**Product:** enclosed four-axis gantry dispensing cell with a flip fixture. It lays two-part glue on plastic housings.

**Who needs it**
- Assembly firms that glue by hand and get uneven beads. Each orders one cell, set up for its own parts.
- We build 60 a year.

**The work**
- Two housings per load: 140 × 216 × 75 mm and 140 × 154 × 75 mm (width, depth, height), 1.6 kg together.
- Beads on the top, front and rear faces in one clamping, repeating within 0.5 mm.
- Payload: 2 kg at the head, 2 kg in the fixture.
- Speed: 300 mm/s level, 150 mm/s upright, 180°/s flip.

**Must fit**
- 50 ml 1:1 twin cartridges (flange 49 × 32 × 3 mm, barrels 23 mm apart), static mixers with a Luer tip.
- 220 V, 500 W; shop air at 0.5 to 0.8 MPa.

**Place**
- Indoor assembly hall, 10 to 40 °C, some glue drips.
- At most 1,000 wide, 900 deep and 2,100 mm high, doors shut and leads plugged in.
- At most 250 kg; two people roll it into place, then it stands firm.
- Standing operator loads from the front, 900 to 1,200 mm above the floor.

**Safety and upkeep**
- Reaching in through any opening stops the motion.
- Nothing drops or comes loose when power or air fails.
- Electrical equipment to IEC 60204-1.
- Operator changes cartridge and everything that mixed glue has wetted in 5 minutes, without tools.

**Cost**
- Parts and labour below EUR 9,000, for a price near EUR 16,000.

**Maker**
- Small machine builder with its own machining, sheet metal, welding and assembly, and the usual outside suppliers for profiles, castings, mouldings, prints, coating, circuit boards and automation parts.

---

**What the work asks of the axes**

1. **Loads.** Stopping from 300 mm/s in 0.1 s means 3 m/s². I estimate 10 kg moving on X (carriage, upright axis, head, payload) and 20 kg on Y (flip unit, work, carriage). That needs 30 N and 60 N plus friction. Glue forces are small; accuracy and safe stopping decide the design.

2. **Fixed bridge, moving work.** A travelling bridge would need guides on both sides of the table and would leave the work deep in the cell, far from the operator. I fix the bridge, put X and Z on it and run the fixture on Y. The same 300 mm Y stroke brings the cradle's front edge 195 mm out of the hood for loading. The cradle floor is then 1,033 mm above the ground.

3. **Flip about the middle of the work.** With an axis under the cradle, motor and brake would have to lift the work at every turn. Here the work's centre lies 0.5 mm from the axis. The cradle's corners sweep 133 mm. The flip base lies 142 mm below that axis, which leaves 9 mm.

4. **Strokes.** The two housings span 320 mm side by side; X travels 400. Z travels 150: the needle goes 20 mm below the top of the work and rises to 1,238 mm, 35 above the cradle's sweep. The head must be up before a flip.

**Driving four axes for the money**

5. **Own modules.** Ready-made axes would take much of the cost target. I build three from aluminium channel extrusions, with bought rails and ball screws. X and Y share screw size, bearing blocks, caps, couplings and motor plates. Belts would be cheaper, but they stretch, and the bead must repeat.

6. **Steppers, not servos.** All three screws turn at 900 rpm at full speed. I count a third of holding torque there and 0.9 efficiency.
   - X: 2π × 0.4 N m × 0.9 / 0.020 m = 113 N, against 30 N.
   - Y: the 1.9 N m motor gives 179 N by the same sum, against 60 N.
   - Z: 2π × 0.4 × 0.9 / 0.010 = 226 N, against roughly 50 N of weight.
   - Flip: 2 N m motor at half torque, 10:1 planetary gearhead: 1 × 10 × 0.9 = 9 N m. Imbalance and acceleration take about 3.

7. **Guides.** Y has two 15 mm rails and four blocks under the wide fixture. X has one rail with two blocks. Its overhung load is about 8 kg × 9.81 × 0.15 m = 12 N m, or 12 / 0.015 = 800 N across the rail, against an 11.4 kN rating. The Z motor hangs behind its module on a 1:1 belt, which shortens the module and moves weight back toward the beam.

8. **Nothing drops.** The Z brake holds 2π × 1 / 0.010 = 630 N, as long as its belt does. The flip brake holds 0.5 × 10 = 5 N m against about 1.3. Clamp valves close in their centre position, so trapped air keeps the arms where they are while it lasts.

**Glue that must never reach the machine**

9. **Throw-away wet path.** A cleanable metal valve would need solvent and tools. Mixer, tip valve, pin and needle are bought and discarded together. A dry stem lifts the pin by 3 mm from straight above, so the glue enters from the side and the gun leans 30°. At the right end of X its cap stays 28 mm from the side door's pane, which is why X goes 165 mm right but 235 left.

10. **Pressure.** A 32 mm piston at 0.5 MPa gives 402 N. On two 19.5 mm cartridge bores that is 402 / 597 = 0.67 MPa. At 0.8 MPa the barrel's 1.1 mm nose sees 0.8 × 16 / 1.1 = 12 MPa, little for 6061-T6, which yields at about 240.

11. **No tools.** A wing nut opens the hinged clamp and the gun comes out forwards. A quarter-turn ring, locked by a wing screw, frees the cartridge.

**One cell, many customers' parts**

12. **Fixture.** Only the cradle floor, nests, risers and arms follow the housings. Acetal nests leave 0.2 mm play per side. Two swing clamps per housing press with (491 − 113) mm² × 0.5 MPa = 189 N each.

13. **Frame and hood.** A bolted profile base would be adaptable where nobody needs it. The base is welded steel tube with an 8 mm table, whose seats for Y module and bridge are milled after welding because welding pulls the plate. The hood is slot profile, where doors, catches and curtain can move along the slots. The doors' tinted acrylic panes have 3 mm to grow in height.

14. **Guards.** Four door sensors, stop button and light curtain feed a safety controller. After 0.1 s of controlled braking it opens two contactors in series and vents the dosing air. The cradle must pass out under the curtain, whose lowest beam is 423 mm above the table.

**How it is made at 60 a year**

- Base: tube sawn and drilled; sheet lasered and folded; welded in a jig, then coated.
- Module bodies and covers: extruded, sawn; rails and screw blocks share one milled seat.
- Carriages, blocks, bridge and fixture plates: milled 6061, mostly from two sides; no casting patterns to pay for.
- Hub, stub, rods, stem and cartridge ring: free-cutting 303 stainless.
- Belt housing and flag cover: PA12 powder prints, since 60 do not pay for a mould.
- Bought: motors, gearhead, rails, screws, bearings, clamps, valves, curtain, controls, hood fittings.

**Assembly, leads and service**

1. Weld, mill and coat the base; fit castors and feet.
2. Hang the cabinet door; slide in the wired electrical plate from behind; fit the panels.
3. Build each module on the bench; tighten each screw block with the nut run up to it.
4. Dowel Y to the table; add the flip unit, bridge, X, Z and head.
5. Lay three cable chains. X carries Z's motor, brake and switch leads and three air tubes. The right Y chain takes the flip motor's leads, the left one eight clamp tubes and a switch lead. Those tubes pass through the hollow trunnion.
6. Erect the hood, hang the doors, test stops and homing.

**Check against the brief**

- Size: met. About 900 × 810 × 1,880 mm over handles, plugs and the hanging pendant lead. The mains lead isn't drawn; with about 40 mm to bend beyond its plug, the width is 429 + 459 + 40 = 928. The front guard and the button box outside have 90 mm left in depth and about 70 in width; to be checked.
- Mass: estimated at 180 to 195 kg; to be weighed.
- Rolling and standing: drawn, but the castors' rating must still be set: on an uneven floor three carry 195 / 3 = 65 kg each. On its feet the castors hang 2.5 mm clear; raising the feet lowers it onto them.
- Loading height: met, 1,033 mm.
- Speeds and payloads: met by the sums above; to be tested loaded.
- Top faces: met, except under the four clamp arms; can your beads stay clear of them? Front and rear faces of the large housing: met above its 14 mm nests; do your beads start higher? Turned off close to its fitting, one air tube would cross the rear face 31 mm up, so it first drops to 10. **Front and rear faces of the small housing: missed in part.** A clamp stands 4 mm in front of each. A tube of the large housing's front clamp also crosses the small one's front face, 31 mm up. The small housing's clamps must move to its ends, and all tubes before its faces below the nests' tops. The bridge posts leave the cradle no room to grow, so the housings must shift: its 394 − 2 × 140 = 114 mm take three clamps on 36 mm risers side by side, with 6 to spare; the tubes' way past them is still to be drawn.
- Repeat within 0.5 mm: not shown. The nests' play alone lets a housing shift 0.4 mm, before gearhead backlash and each new needle's run-out. Spring plungers must push it against the same sides every time; the rest is to be summed, then tested. The open X channel twists. With 12 N m at mid-span and ends free to warp, 6,000 × 351 / (26,000 × 17,500) = 0.0046 rad, up to 1.3 mm at the lowest needle position. It is the same every cycle, so points are taught in place.
- Reaching in: **missed.** The band below the curtain is open, the price of bringing the cradle out. A tunnel lets an arm through, and muting leaves the front open during gluing, when the cradle stands up to 131 mm out. Before the cell goes into service, the hood must enclose the loading position behind a front door that stays locked until the axes stand still; the button box and pendant move outside. The side and rear doors don't lock; their distance must be checked against the measured stopping time.
- Power or air failure: the brakes hold Z and the flip, but the need is **missed** if the belt between the Z brake and its screw breaks, as the head then drops; how long the clamps hold trapped air is to be tested. A burst tube frees its clamp at once, so the clamp cylinders need pilot-operated check valves. The brake must move onto the screw itself; room for it has to be worked out.
- 220 V, 500 W: not shown. With the motor supply at full load and an assumed efficiency of 0.88, (350 + 77) / 0.88 = 485 W; at 0.85 it is 502. The supplies' efficiency and the motors' true draw must be worked out.
- Air: met at 0.8 MPa, as the filter regulator takes 1; to be tested at 0.5 MPa, where regulators set to 0.5 have no reserve. There we set the main one to 0.4 and the dosing one, which it feeds, to 0.35: a clamp then presses with 378 × 0.4 = 151 N, and the piston gives the glue 804 × 0.35 / 597 = 0.47 MPa.
- Hall: covers lie over the rails and screws of all three linear axes; the cabinet's temperature at 40 °C, with its two fans, is to be tested.
- Cartridge and mixer: met, by the head's 32.4 mm slot, the ring's 49.4 mm groove, rods 23 mm apart and the Luer socket.
- IEC 60204-1: earth studs, breaker and main switch are in place; to be tested. The home button is red, which the standard forbids for starting a motion; it must be white. The switch's height is met: it sits above the fan, 693 mm from the floor. Below the fan it would be at 497, short of the 600 it needs.
- Five-minute change: no tools needed; time to be tested.
- Cost: not costed; to be done before release. Shared module parts, steppers and own axes serve it.

To the buyer: the model that follows doesn't have these changes yet. The cell can't be released until the front guard, the Z brake, the play in the nests, the check valves, the home button, the small housing's clamps and the air tubes before its faces are put right.

design.py (build123d, millimetres) builds the pieces and their assembly, and ends with product, the parts list, where each made piece names the folder of its shop programs. Its other words: bodies: what moves as one, the first standing still; joins: how the copies of a body hold; joints: a tree, each at 0 in the pose drawn; stops: copies that meet at the end of a range; loops: pins that close a linkage; couples: gears, screws, belts and cables; cables: drawn only; order: each copy with the way it comes from, and how far; show: about six seconds of the product at work; yearly: how many are made in a year; spec: the ratings, loads, sizes and flows of such a product; drives: what moves each axis; tools: tool points with their payload; tolerances: datums, sizes and fits that matter, by piece. Part 1 of 6:

FILE: design.py
"""Cabinet dispensing cell: X and Z on a fixed bridge, Y and a flip cradle on the table."""

import math
from types import SimpleNamespace as Sizes

from build123d import *


# ---------------------------------------------------------------- standards
PITCH = {3: 0.5, 4: 0.7, 5: 0.8, 6: 1, 8: 1.25, 16: 2}  # ISO coarse threads
TAP_DRILL = {3: 2.5, 4: 3.3, 5: 4.2, 6: 5, 8: 6.8, 16: 14}
CLEAR = {3: 3.4, 4: 4.5, 5: 5.5, 6: 6.6, 8: 9}  # ISO 273, medium
CAP_HEAD = {3: 5.5, 4: 7, 5: 8.5, 6: 10, 8: 13}  # ISO 4762
COUNTERBORE = {3: 6.5, 4: 8.2, 5: 10, 6: 11, 8: 15}
BUTTON_HEAD = {3: 5.7, 4: 7.6, 5: 9.5, 6: 10.5, 8: 14}  # ISO 7380
HEX_KEY = {3: 2, 4: 2.5, 5: 3, 6: 4, 8: 5}
NUT = {3: (5.5, 2.4), 4: (7, 3.2), 5: (8, 4.7)}  # ISO 4032: across flats, height
DOWEL_TIGHT, DOWEL_SLIP, DOWEL_DEEP = 4.97, 5.02, 7  # reamed for ISO 2338 pins of 5
RIVET_NUT = {4: Sizes(hole=6.1, head=9, proud=0.8, deep=10, thread=4.5), 5: Sizes(hole=7.1, head=10, proud=1, deep=12, thread=5.5)}
CLINCH = {3: Sizes(hole=4.2, d=6.3, h=1.5), 4: Sizes(hole=5.4, d=7.9, h=2)}  # self-clinching nuts
LEAD_IN, SUNK_HEAD = 0.5, 2.24  # ISO 10642 heads are 2.24 d across
NEMA, NEMA_HOLES, NEMA_PILOT, NEMA_FLANGE, NEMA_SHAFT = 56.4, 47.14, 38.1, 5, 21  # NEMA 23
G_EIGHTH, G_PITCH, G_QUARTER, G_QUARTER_PITCH = 9.7, 0.907, 13.2, 1.337  # G1/8 and G1/4 air ports
LUER_D, LUER_TAPER, LUER_L = 4, 0.06, 7.5  # ISO 80369-7 cone
RIGHT, LEFT, BACK, FRONT, UP, DOWN = (1, 0, 0), (-1, 0, 0), (0, 1, 0), (0, -1, 0), (0, 0, 1), (0, 0, -1)
BOTH = (-1, 1)


def grid(a, b, at=(0, 0)):
    """Four points, a by b."""
    return [(at[0] + i * a / 2, at[1] + j * b / 2) for i in BOTH for j in BOTH]


def circle(d, angles):
    return [(d / 2 * math.cos(math.radians(a)), d / 2 * math.sin(math.radians(a))) for a in angles]


# ---------------------------------------------------------------- base frame and cabinet
WIDTH, DEPTH, TABLE_Z, TABLE_T = 800, 750, 830, 8
TUBE, LEG, TUBE_WALL, TUBE_R = 40, 80, 2, 3
LEG_Z, FRAME_TOP = 114, TABLE_Z - TABLE_T
LEG_X, LEG_Y, RAIL_Y = (WIDTH - TUBE) / 2, (DEPTH - LEG) / 2, (DEPTH - TUBE) / 2
RAIL_L, SIDE_RAIL_L = WIDTH - 2 * TUBE, DEPTH - 2 * LEG
BAY_LOW, BAY_HIGH = 450, FRAME_TOP - TUBE
BAY_H, BAY_Z, FLOOR_Z = BAY_HIGH - BAY_LOW, (BAY_LOW + BAY_HIGH) / 2, BAY_LOW - TUBE
SHEET, TRAY_FLANGE = 1.5, 20
FOOT_PLATE, FOOT_PLATE_T = (205, 100), 10
FOOT_IN, CASTOR_IN, CASTOR_HOLES = (55, 65), (153, 62), (72, 45)  # from the frame's corner
FOOT_D, FOOT_H = 80, 178
CASTOR_WHEEL, CASTOR_TRAIL, CASTOR_DROP, CASTOR_TURNS = 65, 22, 69, (165, 250, 100, 310)
DOOR_BAY, DOOR_GAP, DOOR_T = 440, 3, 22
DOOR_W, DOOR_H, INFILL_W = DOOR_BAY - 2 * DOOR_GAP, BAY_H - 2 * DOOR_GAP, (RAIL_L - DOOR_BAY) / 2 - TUBE
PIVOT_X, PIVOT_IN = DOOR_W / 2 - 14, 11
LOCK_AT, LOCK_D, LOCK_PEG = (-170, 12), 19, 36
PANEL_W, PANEL_H, PANEL_Y, PANEL_HOLES = 328, 340, 182, (306, 314)
REAR_PANEL, REAR_SCREWS = (760, BAY_H + 60), (-320, 0, 320)
FAN, FAN_T, FAN_HOLES, FAN_AT = 120, 25, 105, (46, -20)
PENDANT_RECESS = Sizes(at=(-43, 109), w=130, h=66, deep=35)
POWER_RECESS = Sizes(at=(46, 98), w=80, h=80, deep=25)  # above the fan, so that the main switch is over 600 from the floor
AIR_RECESS = Sizes(at=(-12, 0), w=244, h=284, deep=95)
PENDANT_SOCKET, USB_SOCKET, SOCKET_SCREWS = (8, 12), (42, -14), 34
KEY_NOTCH = (13, 3.2)  # IEC 60947-5-1 panel hole
INLET_AT, SWITCH_AT, REGULATOR_AT, REGULATOR_SCREWS = (0, 16), (0, -21), (-5, 25), 26
AIR_LINE, GAUGE_Z, SHUTOFF_L = 23, 83, 50
AIR_INLET_RISE = 45  # the inlet elbow is turned up, so that the shut-off lever opens to the rear under it and its hose
AIR_HOLE, DOSE_AT, DOSE_HOLE, DOSE_PORTS, DOSE_GAUGE_Z = (64, REGULATOR_AT[1]), (75, -60), (75, -120), 16, 58

# ---------------------------------------------------------------- hood
PROFILE, SLOT, SLOT_LIP, SLOT_DEEP = 30, 8.2, 2.2, 9  # 30 x 30 profile, slot 8
HOOD_D, HOOD_H, POST_CAP = 500, 1050, 2
HOOD_TOP, HOOD_FRONT = TABLE_Z + HOOD_H, DEPTH / 2 - HOOD_D
HOOD_X, HOOD_Y, HOOD_Z = (WIDTH - PROFILE) / 2, (DEPTH - HOOD_D) / 2, TABLE_Z + HOOD_H / 2
HOOD_RAIL_L, HOOD_SIDE_L, HOOD_REAR = WIDTH - 2 * PROFILE, HOOD_D - 2 * PROFILE, (DEPTH - PROFILE) / 2
SIDE_SILL_SCREWS, REAR_SILL_SCREWS = (-140, 140), (-250, 250)
BAR_W, BAR_T, BAR_WALL, BAR_GROOVE, PANE_T, PANE_PLAY, KEY_LEG = 32, 20, 2, 7, 5, 1, 50
PANE_ROOM_W, PANE_ROOM_H = 1.5, 3  # for the acrylic to grow in a door's grooves
HOOD_DOOR_H, SIDE_DOOR_W, REAR_DOOR_W = HOOD_H - 2 * PROFILE - 2 * DOOR_GAP, HOOD_SIDE_L - 2 * DOOR_GAP, 365
HINGE_Y, HINGE_H, HINGE_W, HINGE_T, HINGE_HOLE, NUT_PITCH = 358, 50, 25, 4, (PROFILE + DOOR_GAP) / 2, 26
CATCH_IN, KEEPER_IN, KEEPER_T = 70, 15, 2
INSERT, INSERT_L = 15, 38
HANDLE_IN, HANDLE_PITCH = 62, 90
CLIP_H, CLIP_REACH, CLIPS_X, CLIPS_Y = 16, 11, (-284, 0, 284), (5, 111)
CURTAIN_Z, CURTAIN_L, CURTAIN_W, CURTAIN_OFF, CURTAIN_CAP, CURTAIN_SCREW = 1523, 540, 28, 18, 10, 35
POST_STRIP, HEAD_STRIP = (32, 316), (1008, 1048)  # slot covers, heights above the table
SENSOR_IN, SENSOR_Z, SENSOR_FOOT, SENSOR_HOLES, MAGNET_T = 48, 43, 18, 16, 8
DOOR_SENSORS = [(s * (WIDTH / 2 - SENSOR_IN), 52, 90 - 90 * s) for s in BOTH]  # x, y, heading
DOOR_SENSORS += [(s * 160, DEPTH / 2 - SENSOR_IN, 90) for s in BOTH]

# ---------------------------------------------------------------- linear modules: x along the travel, z up from the body's back
FLOOR, SEAT_Z, SEAT_R, MODULE_WALL, COVER_T, BUFFER, TAIL_WAY = 8, 7, 6.5, 6, 3, 8, 15
BEARING_LIP, SHIM, CAP_T, TAIL_T, MOTOR_PLATE_T, BLOCK_FEET, FOOT_SINK, MOTOR_GAP = 3, 0.5, 3, 12, 8, 24, 3, 63
FLAG_T, FLAG_HOLES, FLAG_FOOT, SWITCH_AHEAD, SWITCH_HOLES = 1, (40, 47), 8, 18, [(10, -3.5), (10, 3.5)]
RAIL_15 = Sizes(w=15, h=15, waist=11, pitch=60, m=4, sink=5.3, top=28, gap=4.3, block=(61.4, 34), steel=39.4, holes=(26, 26), deep=5)
RAIL_12 = Sizes(w=12, h=8, waist=10, pitch=25, m=3, sink=4.5, top=13, gap=3, block=(45.4, 27), steel=32.4, holes=(20, 20), deep=3.5)
SCREW_16 = Sizes(d=16, lead=20, z=38, nut=(28, 47), flange=(48, 10), flats=(34, 48), holes=circle(38, (60, 120, 240, 300)), m=5,
                 buffer="Wide buffer", buffers=[(0, s * 19.5) for s in BOTH],
                 fixed=(12, 28, 8), tail=(10, 26, 8), lock=(22, 10), end=(10, 40), cap=28, cap_m=4, block=(48, 64))
SCREW_12 = Sizes(d=12, lead=10, z=36, nut=(24, 32), flange=(40, 8), flats=(40, 28), holes=circle(32, (30, 150, 210, 330)), m=4,
                 buffer="Buffer", buffers=[(-16, 0)],
                 fixed=(8, 22, 7), tail=(8, 19, 6), lock=(16, 8), end=(6.35, 58), cap=22, cap_m=3, block=(44, 54))
X_AXIS = Sizes(name="X", travel=(-235, 165), ends=(-360, 360), w=94, h=50, rail=RAIL_15, rails=(-22,), screw=SCREW_16, screw_y=12,
               length=124, deck=61, wings=(39, 52, 82), wing_holes=grid(54, 91), wing_m=5, cover=(76, 76), motor=56)
Y_AXIS = Sizes(name="Y", travel=(-200, 100), ends=(-330, 326), w=115, h=50, rail=RAIL_15, rails=(-34, 34), screw=SCREW_16, screw_y=0,
               length=124, deck=61, wings=(74, 90, 79), wing_holes=grid(90, 164), wing_m=5, cover=(140, 76), motor=76)
Z_AXIS = Sizes(name="Z", travel=(-125, 25), ends=(-200, 117), w=84, h=60, rail=RAIL_12, rails=(-14,), screw=SCREW_12, screw_y=12,
               length=92, deck=52, wings=(28.5, 44, 74), wing_holes=grid(52, 74, (-14, 0)), wing_m=4, cover=(54, 70), motor=56)
for axis in (X_AXIS, Y_AXIS, Z_AXIS):
    axis.rail_ends = (axis.travel[0] - axis.length / 2 - 3, axis.travel[1] + axis.length / 2 + 3)
    axis.rail_l, axis.rail_x = axis.rail_ends[1] - axis.rail_ends[0], sum(axis.rail_ends) / 2
    axis.rail_gaps = int((axis.rail_l - 14) // axis.rail.pitch)
    axis.rail_holes = [(k - axis.rail_gaps / 2) * axis.rail.pitch for k in range(axis.rail_gaps + 1)]
    axis.blocks = [(s * axis.length / 4, y) for y in axis.rails for s in BOTH]
    axis.head = axis.travel[1] + axis.length / 2 + BUFFER  # face of the fixed bearing's block
    axis.tail = axis.travel[0] - axis.length / 2 - axis.screw.flange[1] - BUFFER  # face of the tail block
    axis.shoulder, axis.head_t = axis.head + BEARING_LIP, BEARING_LIP + 2 * axis.screw.fixed[2] + SHIM
    axis.thread_l = axis.shoulder - axis.tail + 2
    axis.switch = (axis.head - BUFFER + SWITCH_AHEAD, axis.screw_y - 33)
    axis.ports = [(s * y, z) for s in BOTH for y, z in ((axis.w / 2 - 9, FLOOR / 2), ((axis.w - MODULE_WALL) / 2, axis.h - 11))]
    axis.beads = [(s * (axis.cover[0] / 2 - 4), axis.cover[1] - 4) for s in ((-1, 0, 1) if axis is Y_AXIS else BOTH)]
    axis.stands = [axis.tail - TAIL_T / 2, axis.head + axis.head_t / 2] + [axis.shoulder + MOTOR_GAP - MOTOR_PLATE_T / 2] * (axis is not Z_AXIS)
    axis.feet = [(x, axis.screw_y + s * BLOCK_FEET / 2) for x in axis.stands for s in BOTH]
    reach = (axis.ends[0] - 10, axis.ends[1] + 10) if axis is Z_AXIS else (axis.tail - TAIL_T - TAIL_WAY, axis.shoulder + MOTOR_GAP + SEAT_R)
    axis.seat = (reach, (axis.rails[0] - axis.rail.w / 2, min(42, axis.w / 2 - MODULE_WALL - 0.5)))  # the first rail lies against its shoulder
BED_DEEP, BED_EDGE, BED_R = 1, 3, 8.5  # seats milled in the welded table
BED_Z = TABLE_Z - BED_DEEP
Y_X, Y_END_T, Y_CABLE = -65, 2, (268, -39)
Y_BOLTS = [(x, s * y) for x, y in ((-315, 40), (-200, 19), (-85, 19), (90, 19), (215, 34), (310, 42)) for s in BOTH]
Y_DOWELS, WING_DOWELS = [(s * 316, 0) for s in BOTH], [(0, s * 82) for s in BOTH]
BEAM_Z, BEAM_BACK, X_END_T, X_COVER_SCREWS, BEAM_BOLTS, X_CABLE = 1363, 184, 6, 44, (-8, 25), (315, -30)
Z_BACK, Z_HOME, Z_END_T, Z_TOP_T = BEAM_BACK - X_AXIS.wings[2], 1486, 3, 6
HOUSING_W, HOUSING_H, HOUSING_WALL, HOUSING_SPAN, HOUSING_BEVEL, HOUSING_SCREWS = 90, 59, 2, (-82, 77), 15, (-62, 28)
PULLEY_TEETH, BELT_PITCH, BELT_TEETH, BELT_W, PULLEY_D, PULLEY_HUB = 20, 3, 75, 9, 18.3, 7  # HTD 3M
BELT_CENTRES = (BELT_TEETH - PULLEY_TEETH) * BELT_PITCH / 2
BELT_LEAN = math.asin(Z_AXIS.screw_y / BELT_CENTRES)
Z_MOTOR_Z, BRAKE_L = SCREW_12.z - BELT_CENTRES * math.cos(BELT_LEAN), 40

# ---------------------------------------------------------------- bridge
POST_X, POST_Y, POST_W, POST_D, POST_TOP, POST_FLUTE = 351, 185, 30, 130, 1408, (-20, 50)
POST_FOOT, POST_FOOT_T = ((-46, 16), 180), 10
POST_Z, POST_STUDS, POST_BOLTS = BED_Z + POST_FOOT_T, (-45, 45), [(-33, -55), (-33, 55), (0, -78), (0, 78)]
POST_DOWELS = [(-33, s * 78) for s in BOTH]
POST_THREADS = [(8, 8), (32, 8), (57, 8), (8, 104), (57, 104)]  # y, and below the top
GUSSET, GUSSET_T, GUSSET_Y, GUSSET_SCREW = (26, 60), 12, -32, (13, 42)
TRAY_T, BRACKET_T, TRAY_SPAN, TRAY_SCREWS = 2, 3, (-32, 37), 40

# ---------------------------------------------------------------- cable chains: 14 x 26 inside
LINK, LINK_W, LINK_H, LINK_IN, LINK_PIN, LINK_SWING = 26, 38, 20, 26, 6, (-1, 36)
CHAIN_FOOT, CHAIN_SEAT, CHAIN_END, CHAIN_HOLE, CHAIN_HOLES = 11, 13.5, 36, 27, 16
X_CHAIN_AT, Y_CHAINS_X, Y_CHAIN_Y = (-240, 218), (-211, 105), 246
X_CHAIN, Y_CHAIN = Sizes(low=15, bend=9, high=5), Sizes(low=18, bend=6, high=4)  # links in each run
for chain in (X_CHAIN, Y_CHAIN):
    chain.r, chain.links = LINK / 2 / math.sin(math.pi / 2 / chain.bend), chain.low + chain.bend + chain.high
X_CHAIN_SEAT = POST_TOP + TRAY_T + CHAIN_FOOT + 2 * X_CHAIN.r - CHAIN_SEAT
X_CHAIN_HOLE = X_CHAIN_AT[0] + (X_CHAIN.low - X_CHAIN.high) * LINK - CHAIN_HOLE
Y_CHAIN_HOLE = Y_CHAIN_Y - (Y_CHAIN.low - Y_CHAIN.high) * LINK + CHAIN_HOLE
BRACKET_W, BRACKET_SCREWS = 30, 18

# ---------------------------------------------------------------- head: heights from the Z carriage's middle
PLATE_T, HEAD_Y = 10, Z_BACK - Z_AXIS.wings[2]
SLIDE_PLATE, TOOL_PLATE, TOOL_POCKET = (88, (-200, 20)), (62, (-208, 14)), (28, (-91, -8))
TOOL_SCREWS = [(s * 23.5, -17 - 19 * k) for s in BOTH for k in range(5)]
LEAN, TIP_Y, TIP_Z = 30, -28, 1264  # the mixer's axis meets the needle's here
SLANT_T, SLANT_W, SLANT_SPAN, SLANT_WINDOWS = 8, 64, (6, 258), [(32, (24, 104)), (32, (122, 232))]
SLANT_SCREWS = [(-24, s) for s in (40, 65, 90)]
SLANT_Y = HEAD_Y - 2 * PLATE_T - SLANT_T - TIP_Y
CLAMP_S, CLAMP_T, CLAMP_FRONT, CLAMP_GAP, CLAMP_SCREWS = 246, 16, -26, (-6, 1), 36
CLAMP_EAR, CLAMP_PIN_Y, CLAMP_FORK, CLAMP_TONGUE, SWING_BOLT_L = 25.5, 7, (6.2, 14), 6, 40
BARREL_D, BARREL_BORE, BARREL_THREAD, BARREL_PITCH, BARREL_S, BARREL_L, BARREL_END = 38, 32, 36, 1, 222, 121, 10
HEAD_D, HEAD_S, HEAD_H, GATE_D, GATE_SPAN, GATE_SCREW = 50, 214, 18, 54, (-14, 6), -9
SKIRT_D, HEAD_FLATS, GATE_PLAY = 45.2, 42.6, 0.4  # quarter-turn bayonet
BARREL_CAP_D, BARREL_CAP_TOP, BARREL_CAP_SKIRT = 41, 11, 18
PISTON_H, STROKE, TWIN, PLUNGER_D, PLUNGER_PAD, PAD_T = 18, 92, 23, 6, 19.3, 5
CARTRIDGE_D, CARTRIDGE_BORE, CARTRIDGE_S, CARTRIDGE_FLANGE, MIXER_S = 22, 19.5, 116, (32, 49, 3), (12, 111)  # 50 ml, 1:1
PLUNGER_L = BARREL_S + BARREL_L - PISTON_H - CARTRIDGE_S - STROKE
VALVE_D, VALVE_LOW, VALVE_TOP, VALVE_SOCKET = 8, -3, 13, (9, 16.5)
VALVE_SPIGOT, VALVE_BORE, VALVE_OUTLET, VALVE_LIFT = 12, 3.5, 1.5, 3
CUTOFF_SPARE, CLAMP_SPARE = 2, 5  # stroke left in hand when the stem is seated and the arms press
PIN_NOSE, PIN_GROOVE, NEEDLE_SEAL, BARREL_NOSE = 2.5, (1.85, 5.8, 7.2), 1.2, (34.2, 2.5)  # O-rings 1.8 x 1, 2 x 1.5 and 34 x 1.5
STEM_END, STEM_BUTTON, STEM_NECK = 17.5, 4, (2.5, 19, 21.5)
FRAME_X, FRAME_WALL, FRAME_SPAN, FRAME_BAR, FRAME_HALF, FRAME_SCREWS, KNOB_Z = -25, 12, (14, 74), 7, 12.5, (24, 62), 27
TIP_W, TIP_LEG_T, TIP_LEG_TOP, TIP_FOOT_T, TIP_FORK, TIP_DOWEL_Z = 16, 7, 45, 5, 6.1, 38
NEEDLE_L, CUTOFF, CUTOFF_H, CUTOFF_HOLES = 43, 25, 26, [(-7.75, 7.75), (7.75, -7.75)]
NEEDLE_Z = TIP_Z + VALVE_LOW - TIP_FOOT_T - NEEDLE_L
STEM_D, STEM_L, FRAME_LEFT = 5, FRAME_SPAN[1] - 10 + CUTOFF_SPARE, FRAME_X - FRAME_WALL / 2
ROD_STUD, ROD_THREAD, ROD_RELIEF, STEM_THREAD, STEM_RELIEF = 10, 7, (3, 1.5), 6, (2.2, 1)
THROTTLE_AT, TIE_AT, THROTTLE_WAY, TIE_WAY = (111, -70, 1634), (-33, -90, 1547), (1, 0.25, 0.15), (1, -0.3, 0.7)
CUTOFF_LOOPS = [[(80, -98, 1590), (140, -92, 1510), (120, -78, 1420)], [(85, -92, 1615), (150, -86, 1520), (120, -72, 1430)]]

# ---------------------------------------------------------------- flip unit: heights from the flip axis
FLIP_X, CRADLE_X, FLIP_Z, FLIP_D, FLIP_RANGE = -51, -56, 1070, 240, 90
SADDLE, SADDLE_Z, SADDLE_SCREWS, SADDLE_DOWELS = (200, 220), BED_Z + Y_AXIS.wings[2], grid(90, 90) + grid(130, 90), [(s * 60, 0) for s in BOTH]
BASE_L, BASE_TOP, BASE_HOLE, BASE_HOLES = 512, SADDLE_Z + 2 * PLATE_T, 40, grid(280, 100)
UPRIGHT_X, UPRIGHT_T, UPRIGHT_TOP, UPRIGHT_R, UPRIGHT_LOW = 218, 12, 42, 40, BASE_TOP - FLIP_Z
UPRIGHT_WINDOW, UPRIGHT_ARCH, UPRIGHT_SCREWS, UPRIGHT_DOWELS = ((30, 85), (-108, -44)), (40, 72, 18), (-80, 0, 80), (-98, 98)
RIB_W, RIB_H, RIB_T, RIB_SCREWS = 26, 134, 12, (35, 100)
RIB_Y = (FLIP_D - RIB_T) / 2
TRUNNION, RETAINER, RETAINER_T, BEARING_CLEAR = (25, 37, 7), 62, 8, 33  # bearing 6805
GEARHEAD, GEARHEAD_L, GEARHEAD_PILOT, GEARHEAD_SHAFT, KEY, KEYWAY = 60, 50, 50, 14, 5, 2.3
GEARHEAD_HOLES, HUB_HOLES = circle(70, range(45, 360, 90)), circle(38, range(45, 360, 90))
FLIP_MOTOR_L, FLIP_FLANGE, FLIP_BRAKE_L, ENCODER_L = 63, 22, 25, 10
CRADLE_L, CRADLE_TOP, CHEEK_T, LEDGE_W, LEDGE_SCREWS, FLOOR_SCREWS = 394, -37, 12, 22, (-100, -40, 40, 100), (-70, 0, 70)
CHEEK_DOWELS, LEDGE_DOWELS = (-112, 112), (-86, 86)
FLOOR_EDGE_THREADS = (-184, -88)
CHEEK_LOW = CRADLE_TOP - 2 * PLATE_T
HUB_D, HUB_T, HUB_L, HUB_SPIGOT, STUB_T, STUB_BORE, COLLAR_D, COLLAR_L, COLLAR_NOSE = 48, 8, 20, 4, 5, 16, 42, 19, 29
STUB_OUT = CRADLE_X - CRADLE_L / 2 - (FLIP_X - UPRIGHT_X - UPRIGHT_T)
SPACER_L = STUB_OUT - CHEEK_T - TRUNNION[2]
STOP_PIN, PIN_HOLE, STOP_R, STOP_PINS = (6, 22), 5.97, 50, circle(100, (10, 170))
VANE_R, VANE_W, VANE_SCREWS = 42, 8, circle(33.5, (-15, 15))
FLAG_COVER, FLAG_COVER_SCREWS = Sizes(deep=49, w=110, span=(-56, 40), wall=2), [(-46, 31), (46, 31)]
CLAMPS = [(-58, -98, 90, 0), (-22, -98, 0, 0), (-130, 98, -90, 90), (176, 98, 180, 0)]  # x, y, the shut arm's heading, degrees open
RISER, RISER_T, SWING_HOLES, SWING_BASE, SWING_H, SWING_LEAD, SWING_PORTS = 36, 8, [(-12, -12), (12, 12)], 34, 62, 24, (11, 48)
ARM_REACH, SHORT_REACH, ARM_W, ARM_T, SWING_ROD, TANG, CLAMP_PAD = 60, 46, 16, 10, 12, (10, 5), (14, 8)
WORK_H, LARGE_WORK, SMALL_WORK, NEST, NEST_SCREWS = 75, Sizes(x=75, w=140, d=216), Sizes(x=-105, w=140, d=154), (40, 12, 14), 24
NEST_LEAD, NEST_TAPER, NEST_OFF = 5, 30, NEST[1] + 0.4  # the work has 0.2 of play on each side
NESTS = [(LARGE_WORK.x + i * 43, j * (LARGE_WORK.d + NEST_OFF) / 2, 90 + 90 * j) for i in BOTH for j in BOTH]
NESTS += [(SMALL_WORK.x + x, j * (SMALL_WORK.d + NEST_OFF) / 2, 90 + 90 * j) for x, j in ((-50, -1), (6, -1), (43, 1))]
NESTS += [(work.x + i * (work.w + NEST_OFF) / 2, j * 45, 90 * i) for work in (SMALL_WORK, LARGE_WORK) for i in BOTH for j in BOTH]
NEST_HOLES = [(x + u, y + v) for x, y, turn in NESTS for u, v in circle(NEST_SCREWS, (turn, turn + 180))]

# ---------------------------------------------------------------- controls
BOX_AT, BOX_W, BOX_H, BOX_L, BOX_CAP, BOX_FEET = (357, -245), 64, 68, 204, 6, (40, 226)
BUTTONS_Y, STOP_Y, SIDE_BUTTON, BUTTON_D, STOP_D = (-76, -23, 30), 78, (-50, 36), 19, 22
PENDANT_AT, PENDANT_L, PENDANT_H, PLUG_Z = (251, -325), 235, 24, 14.5
PENDANT_LOOP = [(250, -400, 520), (275, -400, 340), (335, -400, 195), (415, -395, 160), (452, -290, 190), (470, -215, 330), (462, -217, 560)]
GROMMETS = [(x, 310) for x in (-322, *Y_CHAINS_X, 322)] + [(s * 338, -40) for s in BOTH]
GROMMET_D, CABLE_HOLE, LEAD_HOLE, BOX_CABLE, RISER_AT = 30, 14, 10, (350, BOX_AT[1] + STOP_Y), (-355, 272)
ANCHORS_Z = (1010, 1190)
TABLE_CABLES = [BOX_CABLE, (Y_X - Y_CABLE[1], Y_CABLE[0])]
GEAR_PLATE, GEAR_PLATE_T, GEAR_POSTS, GEAR_POST_H = (540, 560), 2, grid(510, 530), 20
GEAR_Z = FLOOR_Z + SHEET + GEAR_POST_H + GEAR_PLATE_T
DRIVER = Sizes(size=(34, 100, 76), holes=[(0, -56), (0, 56)], places=[(x, 200) for x in (30, -90, -150, -30)])  # X, Y, Z, flip
MOTOR_SUPPLY = Sizes(size=(115, 215, 30), holes=grid(50, 150), m=4, screw_in=3, places=[(170, 160)])
LOGIC_SUPPLY = Sizes(size=(97, 129, 30), holes=grid(77, 105), m=3, screw_in=2, places=[(210, -40)])
CONTROLLER = Sizes(size=(180, 110, 35), holes=grid(150, 122), places=[(-150, 20)])
FILTER = Sizes(size=(50, 60, 30), holes=[(0, -36), (0, 36)], places=[(110, -90)])
MANIFOLD = Sizes(size=(160, 80, 20), holes=grid(120, 92), places=[(-150, -205)])
CLAMP_NAMES = [f"clamp {k}" for k in range(1, len(CLAMPS) + 1)]
VALVES_X = {name: 20 * k - 70 for k, name in enumerate(("dump", "dose", *CLAMP_NAMES, "cut-off", "pressure"))}
COILS = {f"{name} {way}": (name, y) for way, y in (("open", -51), ("shut", 25)) for name in CLAMP_NAMES} | {name: (name, 25) for name in ("dump", "dose", "cut-off")}
VALVE_PORTS, LOOMS_Y, LOOM_LEVELS = (-24, -6), (-125, 110), (560, 780, 4)
BOARD, BOARD_T, BOARD_AT, BOARD_HOLES, BOARD_POST = (204, 80), 1.6, (50, 0), grid(194, 70) + [(-32, -8), (38, -8)], 10
BOARD_PLUGS = {name: (14 * k - 84, -31) for k, name in enumerate([*COILS, "Z brake", "flip brake"])}
BOARD_PLUGS |= {"release": (-85, 31), "outputs": (-56, 31), "left fan": (7, 31), "right fan": (21, 31), "enable": (63, 31), "supply": (77, 31)}
DIN_RAILS, DIN_L, DIN_W, DIN_H, DIN_SCREWS, EARTH_AT = [(90, -200), (-60, -98)], 280, 35, 7.5, (-130, 130), (250, -150)  # EN 60715 rails
DIN_PLACES = {"Breaker": (0, 192), "Contactor-1": (0, 145), "Contactor-2": (0, 95), "Terminal row": (0, 18),
              "Safety controller": (1, 20), "Guard terminals": (1, -80)}  # rail and x
DIN_HOLES = [(x + u, y) for x, y in DIN_RAILS for u in DIN_SCREWS]


# ================================================================ features
ADD, CUT = Mode.ADD, Mode.SUBTRACT
STANDING = (Align.CENTER, Align.CENTER, Align.MIN)


def span(size):
    """A size about the middle, or its two ends."""
    return tuple(sorted(size)) if isinstance(size, tuple) else (-size / 2, size / 2)


def facing(point, way, x_way=None):
    """The place whose z points along way."""
    return Plane(point, x_dir=x_way or (BACK if way[0] else RIGHT), z_dir=way).location


def on_x(x, points):
    return [(x, y, z) for y, z in points]


def on_y(y, points):
    return [(x, y, z) for x, z in points]


def on_z(z, points):
    return [(x, y, z) for x, y in points]


def shifted(points, by):
    return [(x + by[0], y + by[1]) for x, y in points]


def rect(a, b, r=0):
    (a0, a1), (b0, b1) = span(a), span(b)
    return [(a0, b0, r), (a1, b0, r), (a1, b1, r), (a0, b1, r)]


def mirrored(half):
    """A whole outline from its right half."""
    return half + [(-c[0], *c[1:]) for c in reversed(half)]


def outline(corners, plane):
    """A sketch through corners (u, v) or (u, v, radius)."""
    with BuildSketch(plane) as sketch:
        Polygon(*[c[:2] for c in corners], align=None)
        for u, v, *r in corners:
            if r and r[0]:
                fillet(sketch.vertices().sort_by_distance((u, v, 0))[0], r[0])
    return sketch.sketch


def prism(corners, along, ends, mode=ADD):
    """Extrudes an outline along x (corners y, z), y (corners x, z) or z (corners x, y)."""
    start, end = span(ends)
    plane, way = {"x": (Plane.YZ.offset(start), RIGHT), "y": (Plane.XZ.offset(-start), BACK), "z": (Plane.XY.offset(start), UP)}[along]
    extrude(outline(corners, plane), amount=end - start, dir=way, mode=mode)


def obround(length, width, ends, at=(0, 0), turn=0, mode=ADD, plane=Plane.XY):
    start, end = span(ends)
    with BuildSketch(plane.offset(start)) as sketch:
        with Locations(at):
            SlotOverall(length, width, rotation=turn)
    extrude(sketch.sketch, amount=end - start, mode=mode)


def block(x, y, z, mode=ADD):
    (x0, x1), (y0, y1), (z0, z1) = span(x), span(y), span(z)
    with Locations((x0, y0, z0)):
        Box(x1 - x0, y1 - y0, z1 - z0, align=Align.MIN, mode=mode)


def turned(profile, mode=ADD):
    """Revolves corners (diameter, z) about z."""
    revolve(outline([(c[0] / 2, *c[1:]) for c in profile], Plane.XZ), Axis.Z, mode=mode)


def ring(bore, outside, ends, mode=ADD):
    start, end = span(ends)
    turned([(bore, start), (outside, start), (outside, end), (bore, end)], mode)


def hexagon(flats, ends, mode=ADD):
    prism(circle(flats / math.cos(math.pi / 6), range(0, 360, 60)), "z", ends, mode)


def bosses(points, way, d, length, mode=ADD):
    with Locations(*[facing(p, way) for p in points]):
        Cylinder(d / 2, length, align=STANDING, mode=mode)


def holes(points, way, d, depth):
    bosses(points, way, d, depth, CUT)


def cones(points, way, large, small, start, depth):
    with Locations(*[facing(p, way) * Pos(0, 0, start) for p in points]):
        Cone(large / 2, small / 2, depth, align=STANDING, mode=CUT)


def drilled(points, way, d, depth):
    """Blind holes that end in the drill's point."""
    holes(points, way, d, depth)
    cones(points, way, d, 0, depth, 0.3 * d)


def tapped(points, way, m, depth):
    """Blind threads, drilled two pitches deeper."""
    holes(points, way, m, depth)
    drilled(points, way, TAP_DRILL[m], depth + 2 * PITCH[m])


def reamed(points, way):
    """Blind holes that slip over dowels, drilled 2 deeper."""
    holes(points, way, DOWEL_SLIP, DOWEL_DEEP)
    drilled(points, way, 4.9, DOWEL_DEEP + 2)


def counterbored(points, way, m, depth, sink=None):
    holes(points, way, CLEAR[m], depth)
    holes(points, way, COUNTERBORE[m], sink or m + 0.5)


def countersunk(points, way, m, depth):
    """For ISO 10642 heads, flush."""
    holes(points, way, CLEAR[m], depth)
    cones(points, way, SUNK_HEAD * m, CLEAR[m], 0, (SUNK_HEAD * m - CLEAR[m]) / 2)


def seat(point, way, d, depth):
    """A bore with its lead-in."""
    holes([point], way, d, depth)
    cones([point], way, d + 2 * LEAD_IN, d, 0, LEAD_IN)


def angle(a, b, t):
    """The section of a sheet bent square, legs a and b from its outer corner; inside radius t."""
    i, j = math.copysign(t, a), math.copysign(t, b)
    return [(0, 0, 2 * t), (a, 0), (a, j), (i, j, t), (i, b), (0, b)]


def tray(w, h, deep, t=SHEET):
    """A sheet with four flanges folded up, relieved at the corners."""
    for along, across, length in (("y", w, h), ("x", h, w)):
        prism(mirrored([(across / 2, 0, 2 * t), (across / 2, deep), (across / 2 - t, deep), (across / 2 - t, t, t)]), along, length - 4 * t - 1)


def tube(w, h, along, ends):
    prism(rect(w, h, TUBE_R), along, ends)
    prism(rect(w - 2 * TUBE_WALL, h - 2 * TUBE_WALL, TUBE_R - TUBE_WALL), along, ends, CUT)


# ================================================================ base frame and cabinet
def make_leg():
    with BuildPart() as leg:
        tube(TUBE, LEG, "z", (0, FRAME_TOP - LEG_Z))
        holes([(TUBE / 2, 0, BAY_Z - LEG_Z + s * PANEL_HOLES[1] / 2) for s in BOTH], LEFT, RIVET_NUT[4].hole, TUBE_WALL)
    return leg.part


def make_cross_rail():
    with BuildPart() as rail:
        tube(TUBE, TUBE, "x", RAIL_L)
        holes([(0, 0, -TUBE / 2)], UP, CLEAR[4], TUBE_WALL)  # weld vent
    return rail.part


def make_door_rail():
    with BuildPart() as rail:
        tube(TUBE, TUBE, "x", RAIL_L)
        holes([(PIVOT_X, PIVOT_IN - TUBE / 2, TUBE / 2)], DOWN, RIVET_NUT[5].hole, TUBE)  # door pivot
    return rail.part


def make_rear_rail():
    with BuildPart() as rail:
        tube(TUBE, TUBE, "x", RAIL_L)
        holes([(x, TUBE / 2, 0) for x in REAR_SCREWS], FRONT, RIVET_NUT[4].hole, TUBE_WALL)
        holes([(x, HOOD_REAR - RAIL_Y, TUBE / 2) for x in REAR_SILL_SCREWS], DOWN, CLEAR[8], TUBE_WALL)
    return rail.part


def make_side_rail():
    with BuildPart() as rail:
        tube(TUBE, TUBE, "y", SIDE_RAIL_L)
        holes([(0, HOOD_Y + y, TUBE / 2) for y in SIDE_SILL_SCREWS], DOWN, 18, TUBE_WALL)  # vents under the sill screws
    return rail.part


def make_front_mullion():
    with BuildPart() as mullion:
        tube(TUBE, TUBE, "z", BAY_H)
        holes([(0, TUBE / 2, -BAY_H / 4)], FRONT, CLEAR[4], TUBE_WALL)  # weld vent
    return mullion.part


def make_side_mullion():
    with BuildPart() as mullion:
        tube(TUBE, LEG, "z", BAY_H)
        holes(on_x(TUBE / 2, grid(2 * PANEL_Y - PANEL_HOLES[0], PANEL_HOLES[1])), LEFT, RIVET_NUT[4].hole, TUBE_WALL)
    return mullion.part


def make_foot_plate():
    with BuildPart() as plate:
        prism(rect((0, FOOT_PLATE[0]), (0, FOOT_PLATE[1]), TUBE_R), "z", FOOT_PLATE_T)
        holes([(*FOOT_IN, FOOT_PLATE_T / 2)], DOWN, 16, FOOT_PLATE_T)
        holes(on_z(FOOT_PLATE_T / 2, grid(*CASTOR_HOLES, CASTOR_IN)), DOWN, 8, FOOT_PLATE_T)
    return plate.part


SILL_BOLTS = [(s * HOOD_X, HOOD_Y + y) for s in BOTH for y in SIDE_SILL_SCREWS] + [(x, HOOD_REAR) for x in REAR_SILL_SCREWS]
BRIDGE_BOLTS = [(s * (POST_X + x), POST_Y + y) for s in BOTH for x, y in POST_BOLTS]
TABLE_DOWELS = [(s * (POST_X + x), POST_Y + y) for s in BOTH for x, y in POST_DOWELS] + [(Y_X - y, x) for x, y in Y_DOWELS]
BEDS = [rect((s * (POST_X + POST_FOOT[0][0] - BED_EDGE), s * (POST_X + POST_FOOT[0][1] + BED_EDGE)),
             tuple(POST_Y + y for y in span(POST_FOOT[1] + 2 * BED_EDGE)), BED_R) for s in BOTH]
BEDS += [rect(tuple(Y_X + x for x in span(Y_AXIS.w + 2 * BED_EDGE)), (Y_AXIS.ends[0] - 2 * BED_EDGE, Y_AXIS.ends[1] + 2 * BED_EDGE), BED_R)]
SENSOR_PLACES = [Pos(x, y, TABLE_Z) * Rot(0, 0, heading) for x, y, heading in DOOR_SENSORS]
SENSOR_BOLTS = [tuple((place * Pos(-SENSOR_FOOT, y)).position)[:2] for place in SENSOR_PLACES for y in span(SENSOR_HOLES)]


def make_table():
    chain_ends = [(x + s * CHAIN_HOLES / 2, Y_CHAIN_Y + CHAIN_HOLE) for x in Y_CHAINS_X for s in BOTH]
    with BuildPart() as table:
        prism(rect(WIDTH, DEPTH, TUBE_R), "z", (0, TABLE_T))
        for bed in BEDS:
            prism(bed, "z", (TABLE_T - BED_DEEP, TABLE_T), CUT)
        holes(on_z(0, TABLE_DOWELS), UP, DOWEL_TIGHT, TABLE_T)
        holes(on_z(0, GROMMETS), UP, GROMMET_D, TABLE_T)
        holes(on_z(0, TABLE_CABLES), UP, CABLE_HOLE, TABLE_T)
        holes(on_z(0, BRIDGE_BOLTS), UP, 8, TABLE_T)
        holes(on_z(0, SILL_BOLTS + [(Y_X - y, x) for x, y in Y_BOLTS]), UP, 5, TABLE_T)
        holes(on_z(0, chain_ends + SENSOR_BOLTS + grid(*BOX_FEET, BOX_AT)), UP, 4, TABLE_T)
    return table.part


def make_cabinet_floor():
    with BuildPart() as floor:
        tray(RAIL_L, DEPTH - 2 * TUBE, TRAY_FLANGE)
        holes(on_z(0, GEAR_POSTS), UP, CLEAR[6], SHEET)
    return floor.part


def make_infill_panel():
    with BuildPart() as panel:
        tray(INFILL_W, BAY_H, TRAY_FLANGE)
    return panel.part


def make_door_stop():
    with BuildPart() as stop:
        block((0, 10), (0, 15), 40)
    return stop.part


def make_cabinet_door():
    with BuildPart() as door:
        tray(DOOR_W, DOOR_H, DOOR_T)
        holes([(LOCK_AT[0], -LOCK_AT[1], 0)], UP, LOCK_D + 0.4, SHEET)
        holes([(LOCK_AT[0], LOCK_PEG - LOCK_AT[1], 0)], UP, CLEAR[6], SHEET)
        holes([(PIVOT_X, -DOOR_H / 2, PIVOT_IN)], BACK, 6.3, DOOR_H)
    return door.part


def side_panel(recess=None, fan=None):
    with BuildPart() as panel:
        prism(rect(PANEL_W, PANEL_H, 3), "z", (0, SHEET))
        holes(on_z(0, grid(*PANEL_HOLES)), UP, CLEAR[5], SHEET)
        if recess:
            with Locations(recess.at):
                Box(recess.w, recess.h, SHEET, align=STANDING, mode=CUT)
        if fan:
            holes([(*fan, 0)], UP, FAN - 6, SHEET)
            holes(on_z(0, grid(FAN_HOLES, FAN_HOLES, fan)), UP, CLEAR[4], SHEET)  # 120 mm fan
    return panel.part


def make_pendant_panel():
    return side_panel(PENDANT_RECESS)


def make_power_panel():
    return side_panel(POWER_RECESS, FAN_AT)


def make_air_panel():
    return side_panel(AIR_RECESS)


def make_fan_panel():
    return side_panel(fan=(-FAN_AT[0], FAN_AT[1]))


def recess_box(recess):
    tray(recess.w + 2 * SHEET, recess.h + 2 * SHEET, recess.deep)


def make_pendant_recess():
    with BuildPart() as box:
        recess_box(PENDANT_RECESS)
        obround(25, 13, (0, SHEET), PENDANT_SOCKET, mode=CUT)
        holes(on_z(0, shifted(circle(SOCKET_SCREWS, (0, 180)), PENDANT_SOCKET)), UP, CLEAR[3], SHEET)
        holes([(*USB_SOCKET, 0)], UP, 12.3, SHEET)
    return box.part


def make_power_recess():
    with BuildPart() as box:
        recess_box(POWER_RECESS)
        holes(on_z(0, [INLET_AT, SWITCH_AT]), UP, STOP_D + 0.3, SHEET)  # 22 mm panel holes
        for x, y in (INLET_AT, SWITCH_AT):
            block((x, x + KEY_NOTCH[0]), (y - KEY_NOTCH[1] / 2, y + KEY_NOTCH[1] / 2), (0, SHEET), CUT)
    return box.part


REGULATOR_BOLTS = [(x + u, y) for x, y in (REGULATOR_AT, DOSE_AT) for u in span(REGULATOR_SCREWS)]


def make_air_recess():
    with BuildPart() as box:
        recess_box(AIR_RECESS)
        holes(on_z(0, REGULATOR_BOLTS), UP, CLEAR[4], SHEET)
        holes(on_z(0, [AIR_HOLE, DOSE_HOLE]), UP, CABLE_HOLE, SHEET)
    return box.part


REAR_HOLES = [(x, s * (BAY_H + TUBE) / 2) for x in REAR_SCREWS for s in BOTH]


def make_rear_panel():
    with BuildPart() as panel:
        prism(rect(*REAR_PANEL, 3), "z", (0, SHEET))
        holes(on_z(0, REAR_HOLES), UP, CLEAR[5], SHEET)
    return panel.part


def unit_holes(*units):
    return [p for unit in units for place in unit.places for p in shifted(unit.holes, place)]


PLATE_NUTS = {3: shifted(BOARD_HOLES, BOARD_AT), 4: unit_holes(DRIVER, CONTROLLER, FILTER, MANIFOLD) + DIN_HOLES}


def make_electrical_plate():
    with BuildPart() as plate:
        prism(rect(*GEAR_PLATE, 5), "z", (-GEAR_PLATE_T, 0))
        holes(on_z(0, GEAR_POSTS + [EARTH_AT]), DOWN, CLEAR[5], GEAR_PLATE_T)
        for unit in (MOTOR_SUPPLY, LOGIC_SUPPLY):
            holes(on_z(0, unit_holes(unit)), DOWN, CLEAR[unit.m], GEAR_PLATE_T)
        for m, points in PLATE_NUTS.items():
            holes(on_z(0, points), DOWN, CLINCH[m].hole, GEAR_PLATE_T)
    return plate.part


def make_interface_board():
    with BuildPart() as board:
        block(*BOARD, (0, BOARD_T))
        holes(on_z(0, BOARD_HOLES), UP, 3.2, BOARD_T)
    return board.part


# ================================================================ hood
def hood_profile(ends):
    face = PROFILE / 2
    slot = mirrored([(SLOT / 2, face), (SLOT / 2, face - SLOT_LIP), (8.2, face - SLOT_LIP), (8.2, face - 5.1), (4.3, face - SLOT_DEEP)])
    prism(rect(PROFILE, PROFILE, 2), "z", ends)
    for _ in range(4):
        prism(slot, "z", ends, CUT)
        slot = [(-v, u) for u, v in slot]
    ring(0, TAP_DRILL[8], ends, CUT)


def make_hood_post():
    with BuildPart() as post:
        hood_profile((0, HOOD_H - POST_CAP))
        for z in (PROFILE / 2, HOOD_H - PROFILE / 2):  # the key reaches the rails' end screws through these
            holes([(-PROFILE / 2, 0, z)], RIGHT, 6.5, PROFILE)
            holes([(0, -PROFILE / 2, z)], BACK, 6.5, PROFILE)
    return post.part


def hood_rail(length, screws=()):
    with BuildPart() as rail:
        hood_profile(length)
        for s in BOTH:
            holes([(0, 0, s * length / 2)], (0, 0, -s), 8, 18)
        if screws:
            counterbored([(0, PROFILE / 2, z) for z in screws], FRONT, 5, PROFILE, SLOT_LIP)
    return rail.part


def make_hood_rail():
    return hood_rail(HOOD_RAIL_L)


def make_hood_side_rail():
    return hood_rail(HOOD_SIDE_L)


def make_rear_sill():
    return hood_rail(HOOD_RAIL_L, REAR_SILL_SCREWS)


def make_side_sill():
    return hood_rail(HOOD_SIDE_L, SIDE_SILL_SCREWS)


BAR_HOLLOW = (BAR_WALL, BAR_W - BAR_GROOVE - BAR_WALL)


def door_bar(length, across=0, inserts=()):
    """Glazing profile along z, mitred at both ends; x runs from the door's edge to the pane."""
    with BuildPart() as bar:
        prism([(0, -length / 2), (BAR_W, BAR_W - length / 2), (BAR_W, length / 2 - BAR_W), (0, length / 2)], "y", BAR_T)
        block(BAR_HOLLOW, BAR_T - 2 * BAR_WALL, length, CUT)
        block((BAR_W - BAR_GROOVE, BAR_W - BAR_WALL), BAR_T - 2 * BAR_WALL, length, CUT)
        block((BAR_W - BAR_WALL, BAR_W), PANE_T + 0.4, length, CUT)
        if inserts:
            holes([(across, -BAR_T / 2, z + v) for z in inserts for v in span(NUT_PITCH)], BACK, CLEAR[5], BAR_T)
    return bar.part


def make_hinge_stile():
    return door_bar(HOOD_DOOR_H, HINGE_HOLE - DOOR_GAP / 2, (-HINGE_Y, HINGE_Y))


def make_latch_stile():
    return door_bar(HOOD_DOOR_H)


def glazed_rail(width):
    return door_bar(width, KEEPER_IN, [width / 2 - CATCH_IN])


def make_side_door_rail():
    return glazed_rail(SIDE_DOOR_W)


def make_rear_door_rail():
    return glazed_rail(REAR_DOOR_W)


def make_door_insert():
    """Backs a hinge or a keeper inside the thin-walled glazing profile."""
    with BuildPart() as insert:
        block(INSERT, INSERT_L, (-INSERT, 0))
        holes([(0, y, 0) for y in span(NUT_PITCH)], DOWN, 5, INSERT)
    return insert.part


def door_pane(width):
    less = 2 * (BAR_W - BAR_GROOVE)
    with BuildPart() as pane:
        block(width - less - PANE_ROOM_W, HOOD_DOOR_H - less - PANE_ROOM_H, PANE_T)
        holes([(HANDLE_IN - width / 2, s * HANDLE_PITCH / 2, -PANE_T / 2) for s in BOTH], UP, CLEAR[5], PANE_T)
    return pane.part

def make_side_pane():
    return door_pane(SIDE_DOOR_W)


def make_rear_pane():
    return door_pane(REAR_DOOR_W)


ROOF_HOLES = [(x, s * (HOOD_SIDE_L / 2 - CLIP_REACH)) for s in BOTH for x in CLIPS_X] + [(s * (HOOD_RAIL_L / 2 - CLIP_REACH), y) for s in BOTH for y in CLIPS_Y]


def make_roof_pane():
    with BuildPart() as pane:
        block(HOOD_RAIL_L - 2 * PANE_PLAY, HOOD_SIDE_L - 2 * PANE_PLAY, (0, PANE_T))
        holes(on_z(0, ROOF_HOLES), UP, 7, PANE_T)
    return pane.part


def make_sensor_bracket():
    with BuildPart() as bracket:
        prism(angle(-SENSOR_FOOT - 8, SENSOR_Z + 9, BRACKET_T), "y", 30)
        holes([(-SENSOR_FOOT, y, 0) for y in span(SENSOR_HOLES)], UP, CLEAR[4], BRACKET_T)
        holes([(0, y, SENSOR_Z) for y in span(SENSOR_HOLES)], LEFT, CLEAR[3], BRACKET_T)
    return bracket.part


# ================================================================ bridge
def make_bridge_post():
    ledge, back, top = BEAM_Z - X_AXIS.w / 2 - POST_Z, BEAM_BACK - POST_Y, POST_TOP - POST_Z
    with BuildPart() as post:
        prism([(-POST_D / 2, 0), (POST_D / 2, 0), (POST_D / 2, top), (back, top), (back, ledge - 8, 6.5), (back - 14, ledge - 8, 6.5),
               (back - 14, ledge), (-POST_D / 2, ledge)], "x", POST_W)  # relief under the beam's corner
        for s in BOTH:
            block((s * (POST_W / 2 - 3), s * POST_W / 2), POST_FLUTE, (0, top), CUT)
            tapped([(s * (POST_W / 2 - 3 * (y < POST_FLUTE[1])), y, top - z) for y, z in POST_THREADS], (-s, 0, 0), 4, 6)
        tapped([(0, y, 0) for y in POST_STUDS], UP, 8, 18)
        tapped([(0, X_CHAIN_AT[1] - POST_Y + s * TRAY_SCREWS / 2, top) for s in BOTH], DOWN, 4, 8)
        holes([(0, POST_D / 2, BEAM_Z - POST_Z + z) for z in BEAM_BOLTS], FRONT, CLEAR[8], POST_D / 2 - back)
        holes([(-POST_W / 2, GUSSET_Y, GUSSET_SCREW[1])], RIGHT, CLEAR[5], POST_W)
    return post.part


def make_post_foot():
    with BuildPart() as foot:
        prism(rect(*POST_FOOT, 3), "z", (-POST_FOOT_T, 0))
        holes(on_z(0, POST_BOLTS), DOWN, CLEAR[8], POST_FOOT_T)
        holes(on_z(0, POST_DOWELS), DOWN, DOWEL_SLIP, POST_FOOT_T)
        countersunk([(0, y, -POST_FOOT_T) for y in POST_STUDS], UP, 8, POST_FOOT_T)
        countersunk([(-POST_W / 2 - GUSSET_SCREW[0], s * GUSSET_Y, -POST_FOOT_T) for s in BOTH], UP, 5, POST_FOOT_T)
    return foot.part


def make_post_gusset():
    with BuildPart() as gusset:
        prism([(0, 0), (GUSSET[0], 0), (GUSSET[0], 14), (15, GUSSET[1]), (0, GUSSET[1])], "y", GUSSET_T)
        tapped([(GUSSET_SCREW[0], 0, 0)], UP, 5, 12)
        tapped([(0, 0, GUSSET_SCREW[1])], RIGHT, 5, 12)
    return gusset.part


def make_chain_tray():
    with BuildPart() as shelf:
        prism([(u + TRAY_SPAN[1], *rest) for u, *rest in angle(TRAY_SPAN[0] - TRAY_SPAN[1], -14, TRAY_T)], "x", 2 * POST_X + POST_W)
        holes(on_z(0, grid(2 * POST_X, TRAY_SCREWS)), DOWN, CLEAR[5], TRAY_T)
        holes([(X_CHAIN_AT[0] - CHAIN_HOLE, s * CHAIN_HOLES / 2, 0) for s in BOTH], DOWN, CLEAR[4], TRAY_T)
    return shelf.part


BRACKET_RISE = Z_HOME + Z_AXIS.ends[1] + Z_TOP_T / 2 - X_CHAIN_SEAT + BRACKET_T
BRACKET_Y = Z_BACK - HOUSING_SPAN[0] - HOUSING_WALL - 0.3


def make_chain_bracket():
    reach = X_CHAIN_AT[1] - BRACKET_Y
    with BuildPart() as bracket:
        prism(angle(reach + LINK_W / 2, BRACKET_RISE + 5, BRACKET_T), "x", BRACKET_W)
        holes([(0, reach + s * CHAIN_HOLES / 2, 0) for s in BOTH], UP, CLEAR[4], BRACKET_T)
        holes([(s * BRACKET_SCREWS / 2, 0, BRACKET_RISE) for s in BOTH], BACK, CLEAR[3], BRACKET_T)
    return bracket.part


# ================================================================ linear modules
def body_section(axis):
    """The extruded channel, with two grooves along each side."""
    side = axis.w / 2
    grooves = [p for z in (14, 30) for p in ((side, z - 1.5), (side - 2, z - 1.5), (side - 2, z + 1.5), (side, z + 1.5))]
    return mirrored([(side, 0), *grooves, (side, axis.h), (side - MODULE_WALL, axis.h), (side - MODULE_WALL, FLOOR)])


def seat_outline(axis):
    """One milled face carries the rails, the screw's blocks and the switch."""
    (x0, x1), (y0, y1) = axis.seat
    if axis is not Z_AXIS:
        return rect(*axis.seat, SEAT_R)
    bay = axis.rail_ends[1] + 2
    return [(x0, y0, SEAT_R), (bay, y0), (bay, -y1, SEAT_R), (x1, -y1, SEAT_R), (x1, y1, SEAT_R), (x0, y1, SEAT_R)]


def on_floor(axis, points):
    (x0, x1), (y0, y1) = axis.seat
    return [(x, y, SEAT_Z if x0 < x < x1 and y0 < y < y1 else FLOOR) for x, y in points]


def module_body(axis):
    prism(body_section(axis), "x", axis.ends)
    prism(seat_outline(axis), "z", (SEAT_Z, FLOOR), CUT)
    holes([(axis.rail_x + x, y, 0) for x in axis.rail_holes for y in axis.rails], UP, axis.rail.m, SEAT_Z)
    holes(on_z(0, shifted(SWITCH_HOLES, axis.switch)), UP, 3, SEAT_Z)
    counterbored(on_z(0, axis.feet[:4]), UP, 5, SEAT_Z, FOOT_SINK)
    if axis is not Z_AXIS:
        counterbored(on_z(0, axis.feet[4:]), UP, 4, SEAT_Z, FOOT_SINK)
    for x, way in zip(axis.ends, (RIGHT, LEFT)):
        tapped(on_x(x, axis.ports), way, 3, 8)


def make_x_body():
    with BuildPart() as body:
        module_body(X_AXIS)
        holes([(s * POST_X, y, 0) for s in BOTH for y in BEAM_BOLTS], UP, 8, FLOOR)
        holes([(*X_CABLE, 0)], UP, CABLE_HOLE, FLOOR)
    return body.part


def make_y_body():
    with BuildPart() as body:
        module_body(Y_AXIS)
        countersunk(on_floor(Y_AXIS, Y_BOLTS), DOWN, 5, FLOOR)
        holes(on_z(0, Y_DOWELS), UP, DOWEL_SLIP, FLOOR)
        holes([(*Y_CABLE, 0)], UP, CABLE_HOLE, FLOOR)  # one grommet passes table and floor
    return body.part


Z_BOLTS = [(BEAM_Z + y - Z_HOME, x) for x, y in X_AXIS.wing_holes]


def make_z_body():
    with BuildPart() as body:
        module_body(Z_AXIS)
        countersunk(on_floor(Z_AXIS, Z_BOLTS), DOWN, 5, FLOOR)
        holes([(*Z_AXIS.switch, 0)], UP, LEAD_HOLE, FLOOR)  # the switch's lead
    return body.part


def module_cover(axis, ends):
    side, top = axis.cover[0] / 2, axis.cover[1]
    half = [(side - 3, top), (side, top - 2), (side, top - 7.5), (side - 7.5, top - 7.5), (side - 7.5, top - COVER_T)]
    prism(mirrored(half + [(3.5, top - COVER_T), (3.5, top - 7.5)] * (axis is Y_AXIS)), "x", ends)


X_COVER_HOLES = grid(2 * X_AXIS.ends[1] + X_END_T, X_COVER_SCREWS)


def make_x_cover():
    with BuildPart() as cover:
        module_cover(X_AXIS, 2 * (X_AXIS.ends[1] + X_END_T + 1))
        holes(on_z(X_AXIS.cover[1], X_COVER_HOLES), DOWN, CLEAR[3], COVER_T)
    return cover.part


def end_screwed_cover(axis):
    with BuildPart() as cover:
        module_cover(axis, axis.ends)
        for x, way in zip(axis.ends, (RIGHT, LEFT)):
            tapped(on_x(x, axis.beads), way, 3, 8)
    return cover.part


def make_y_cover():
    return end_screwed_cover(Y_AXIS)


def make_z_cover():
    return end_screwed_cover(Z_AXIS)


def make_x_end_plate():
    side, top = X_AXIS.w / 2, X_AXIS.cover[1] - COVER_T
    with BuildPart() as plate:
        prism(mirrored([(side, 0), (side, top - 9), (30, top - 9, 3.5), (30, top)]), "x", X_END_T)
        holes(on_x(-X_END_T / 2, X_AXIS.ports), RIGHT, CLEAR[3], X_END_T)
        tapped([(0, s * X_COVER_SCREWS / 2, top) for s in BOTH], DOWN, 3, 7)
    return plate.part


def make_y_end_plate():
    side, wide, top = Y_AXIS.w / 2, Y_AXIS.cover[0] / 2 + 2, Y_AXIS.cover[1]
    with BuildPart() as plate:
        prism(mirrored([(side + 1, 0), (side + 1, Y_AXIS.h - 3, 6), (wide, top - 11, 4), (wide, top, 3)]), "x", Y_END_T)
        holes(on_x(-Y_END_T / 2, Y_AXIS.ports + Y_AXIS.beads), RIGHT, CLEAR[3], Y_END_T)
    return plate.part


def make_z_end_plate():
    side = Z_AXIS.w / 2 + 1
    with BuildPart() as plate:
        prism(mirrored([(side, 0, 2), (side, Z_AXIS.h, 2), (Z_AXIS.cover[0] / 2, Z_AXIS.cover[1], 2)]), "x", Z_END_T)
        holes(on_x(-Z_END_T / 2, Z_AXIS.ports + Z_AXIS.beads), RIGHT, CLEAR[3], Z_END_T)
    return plate.part
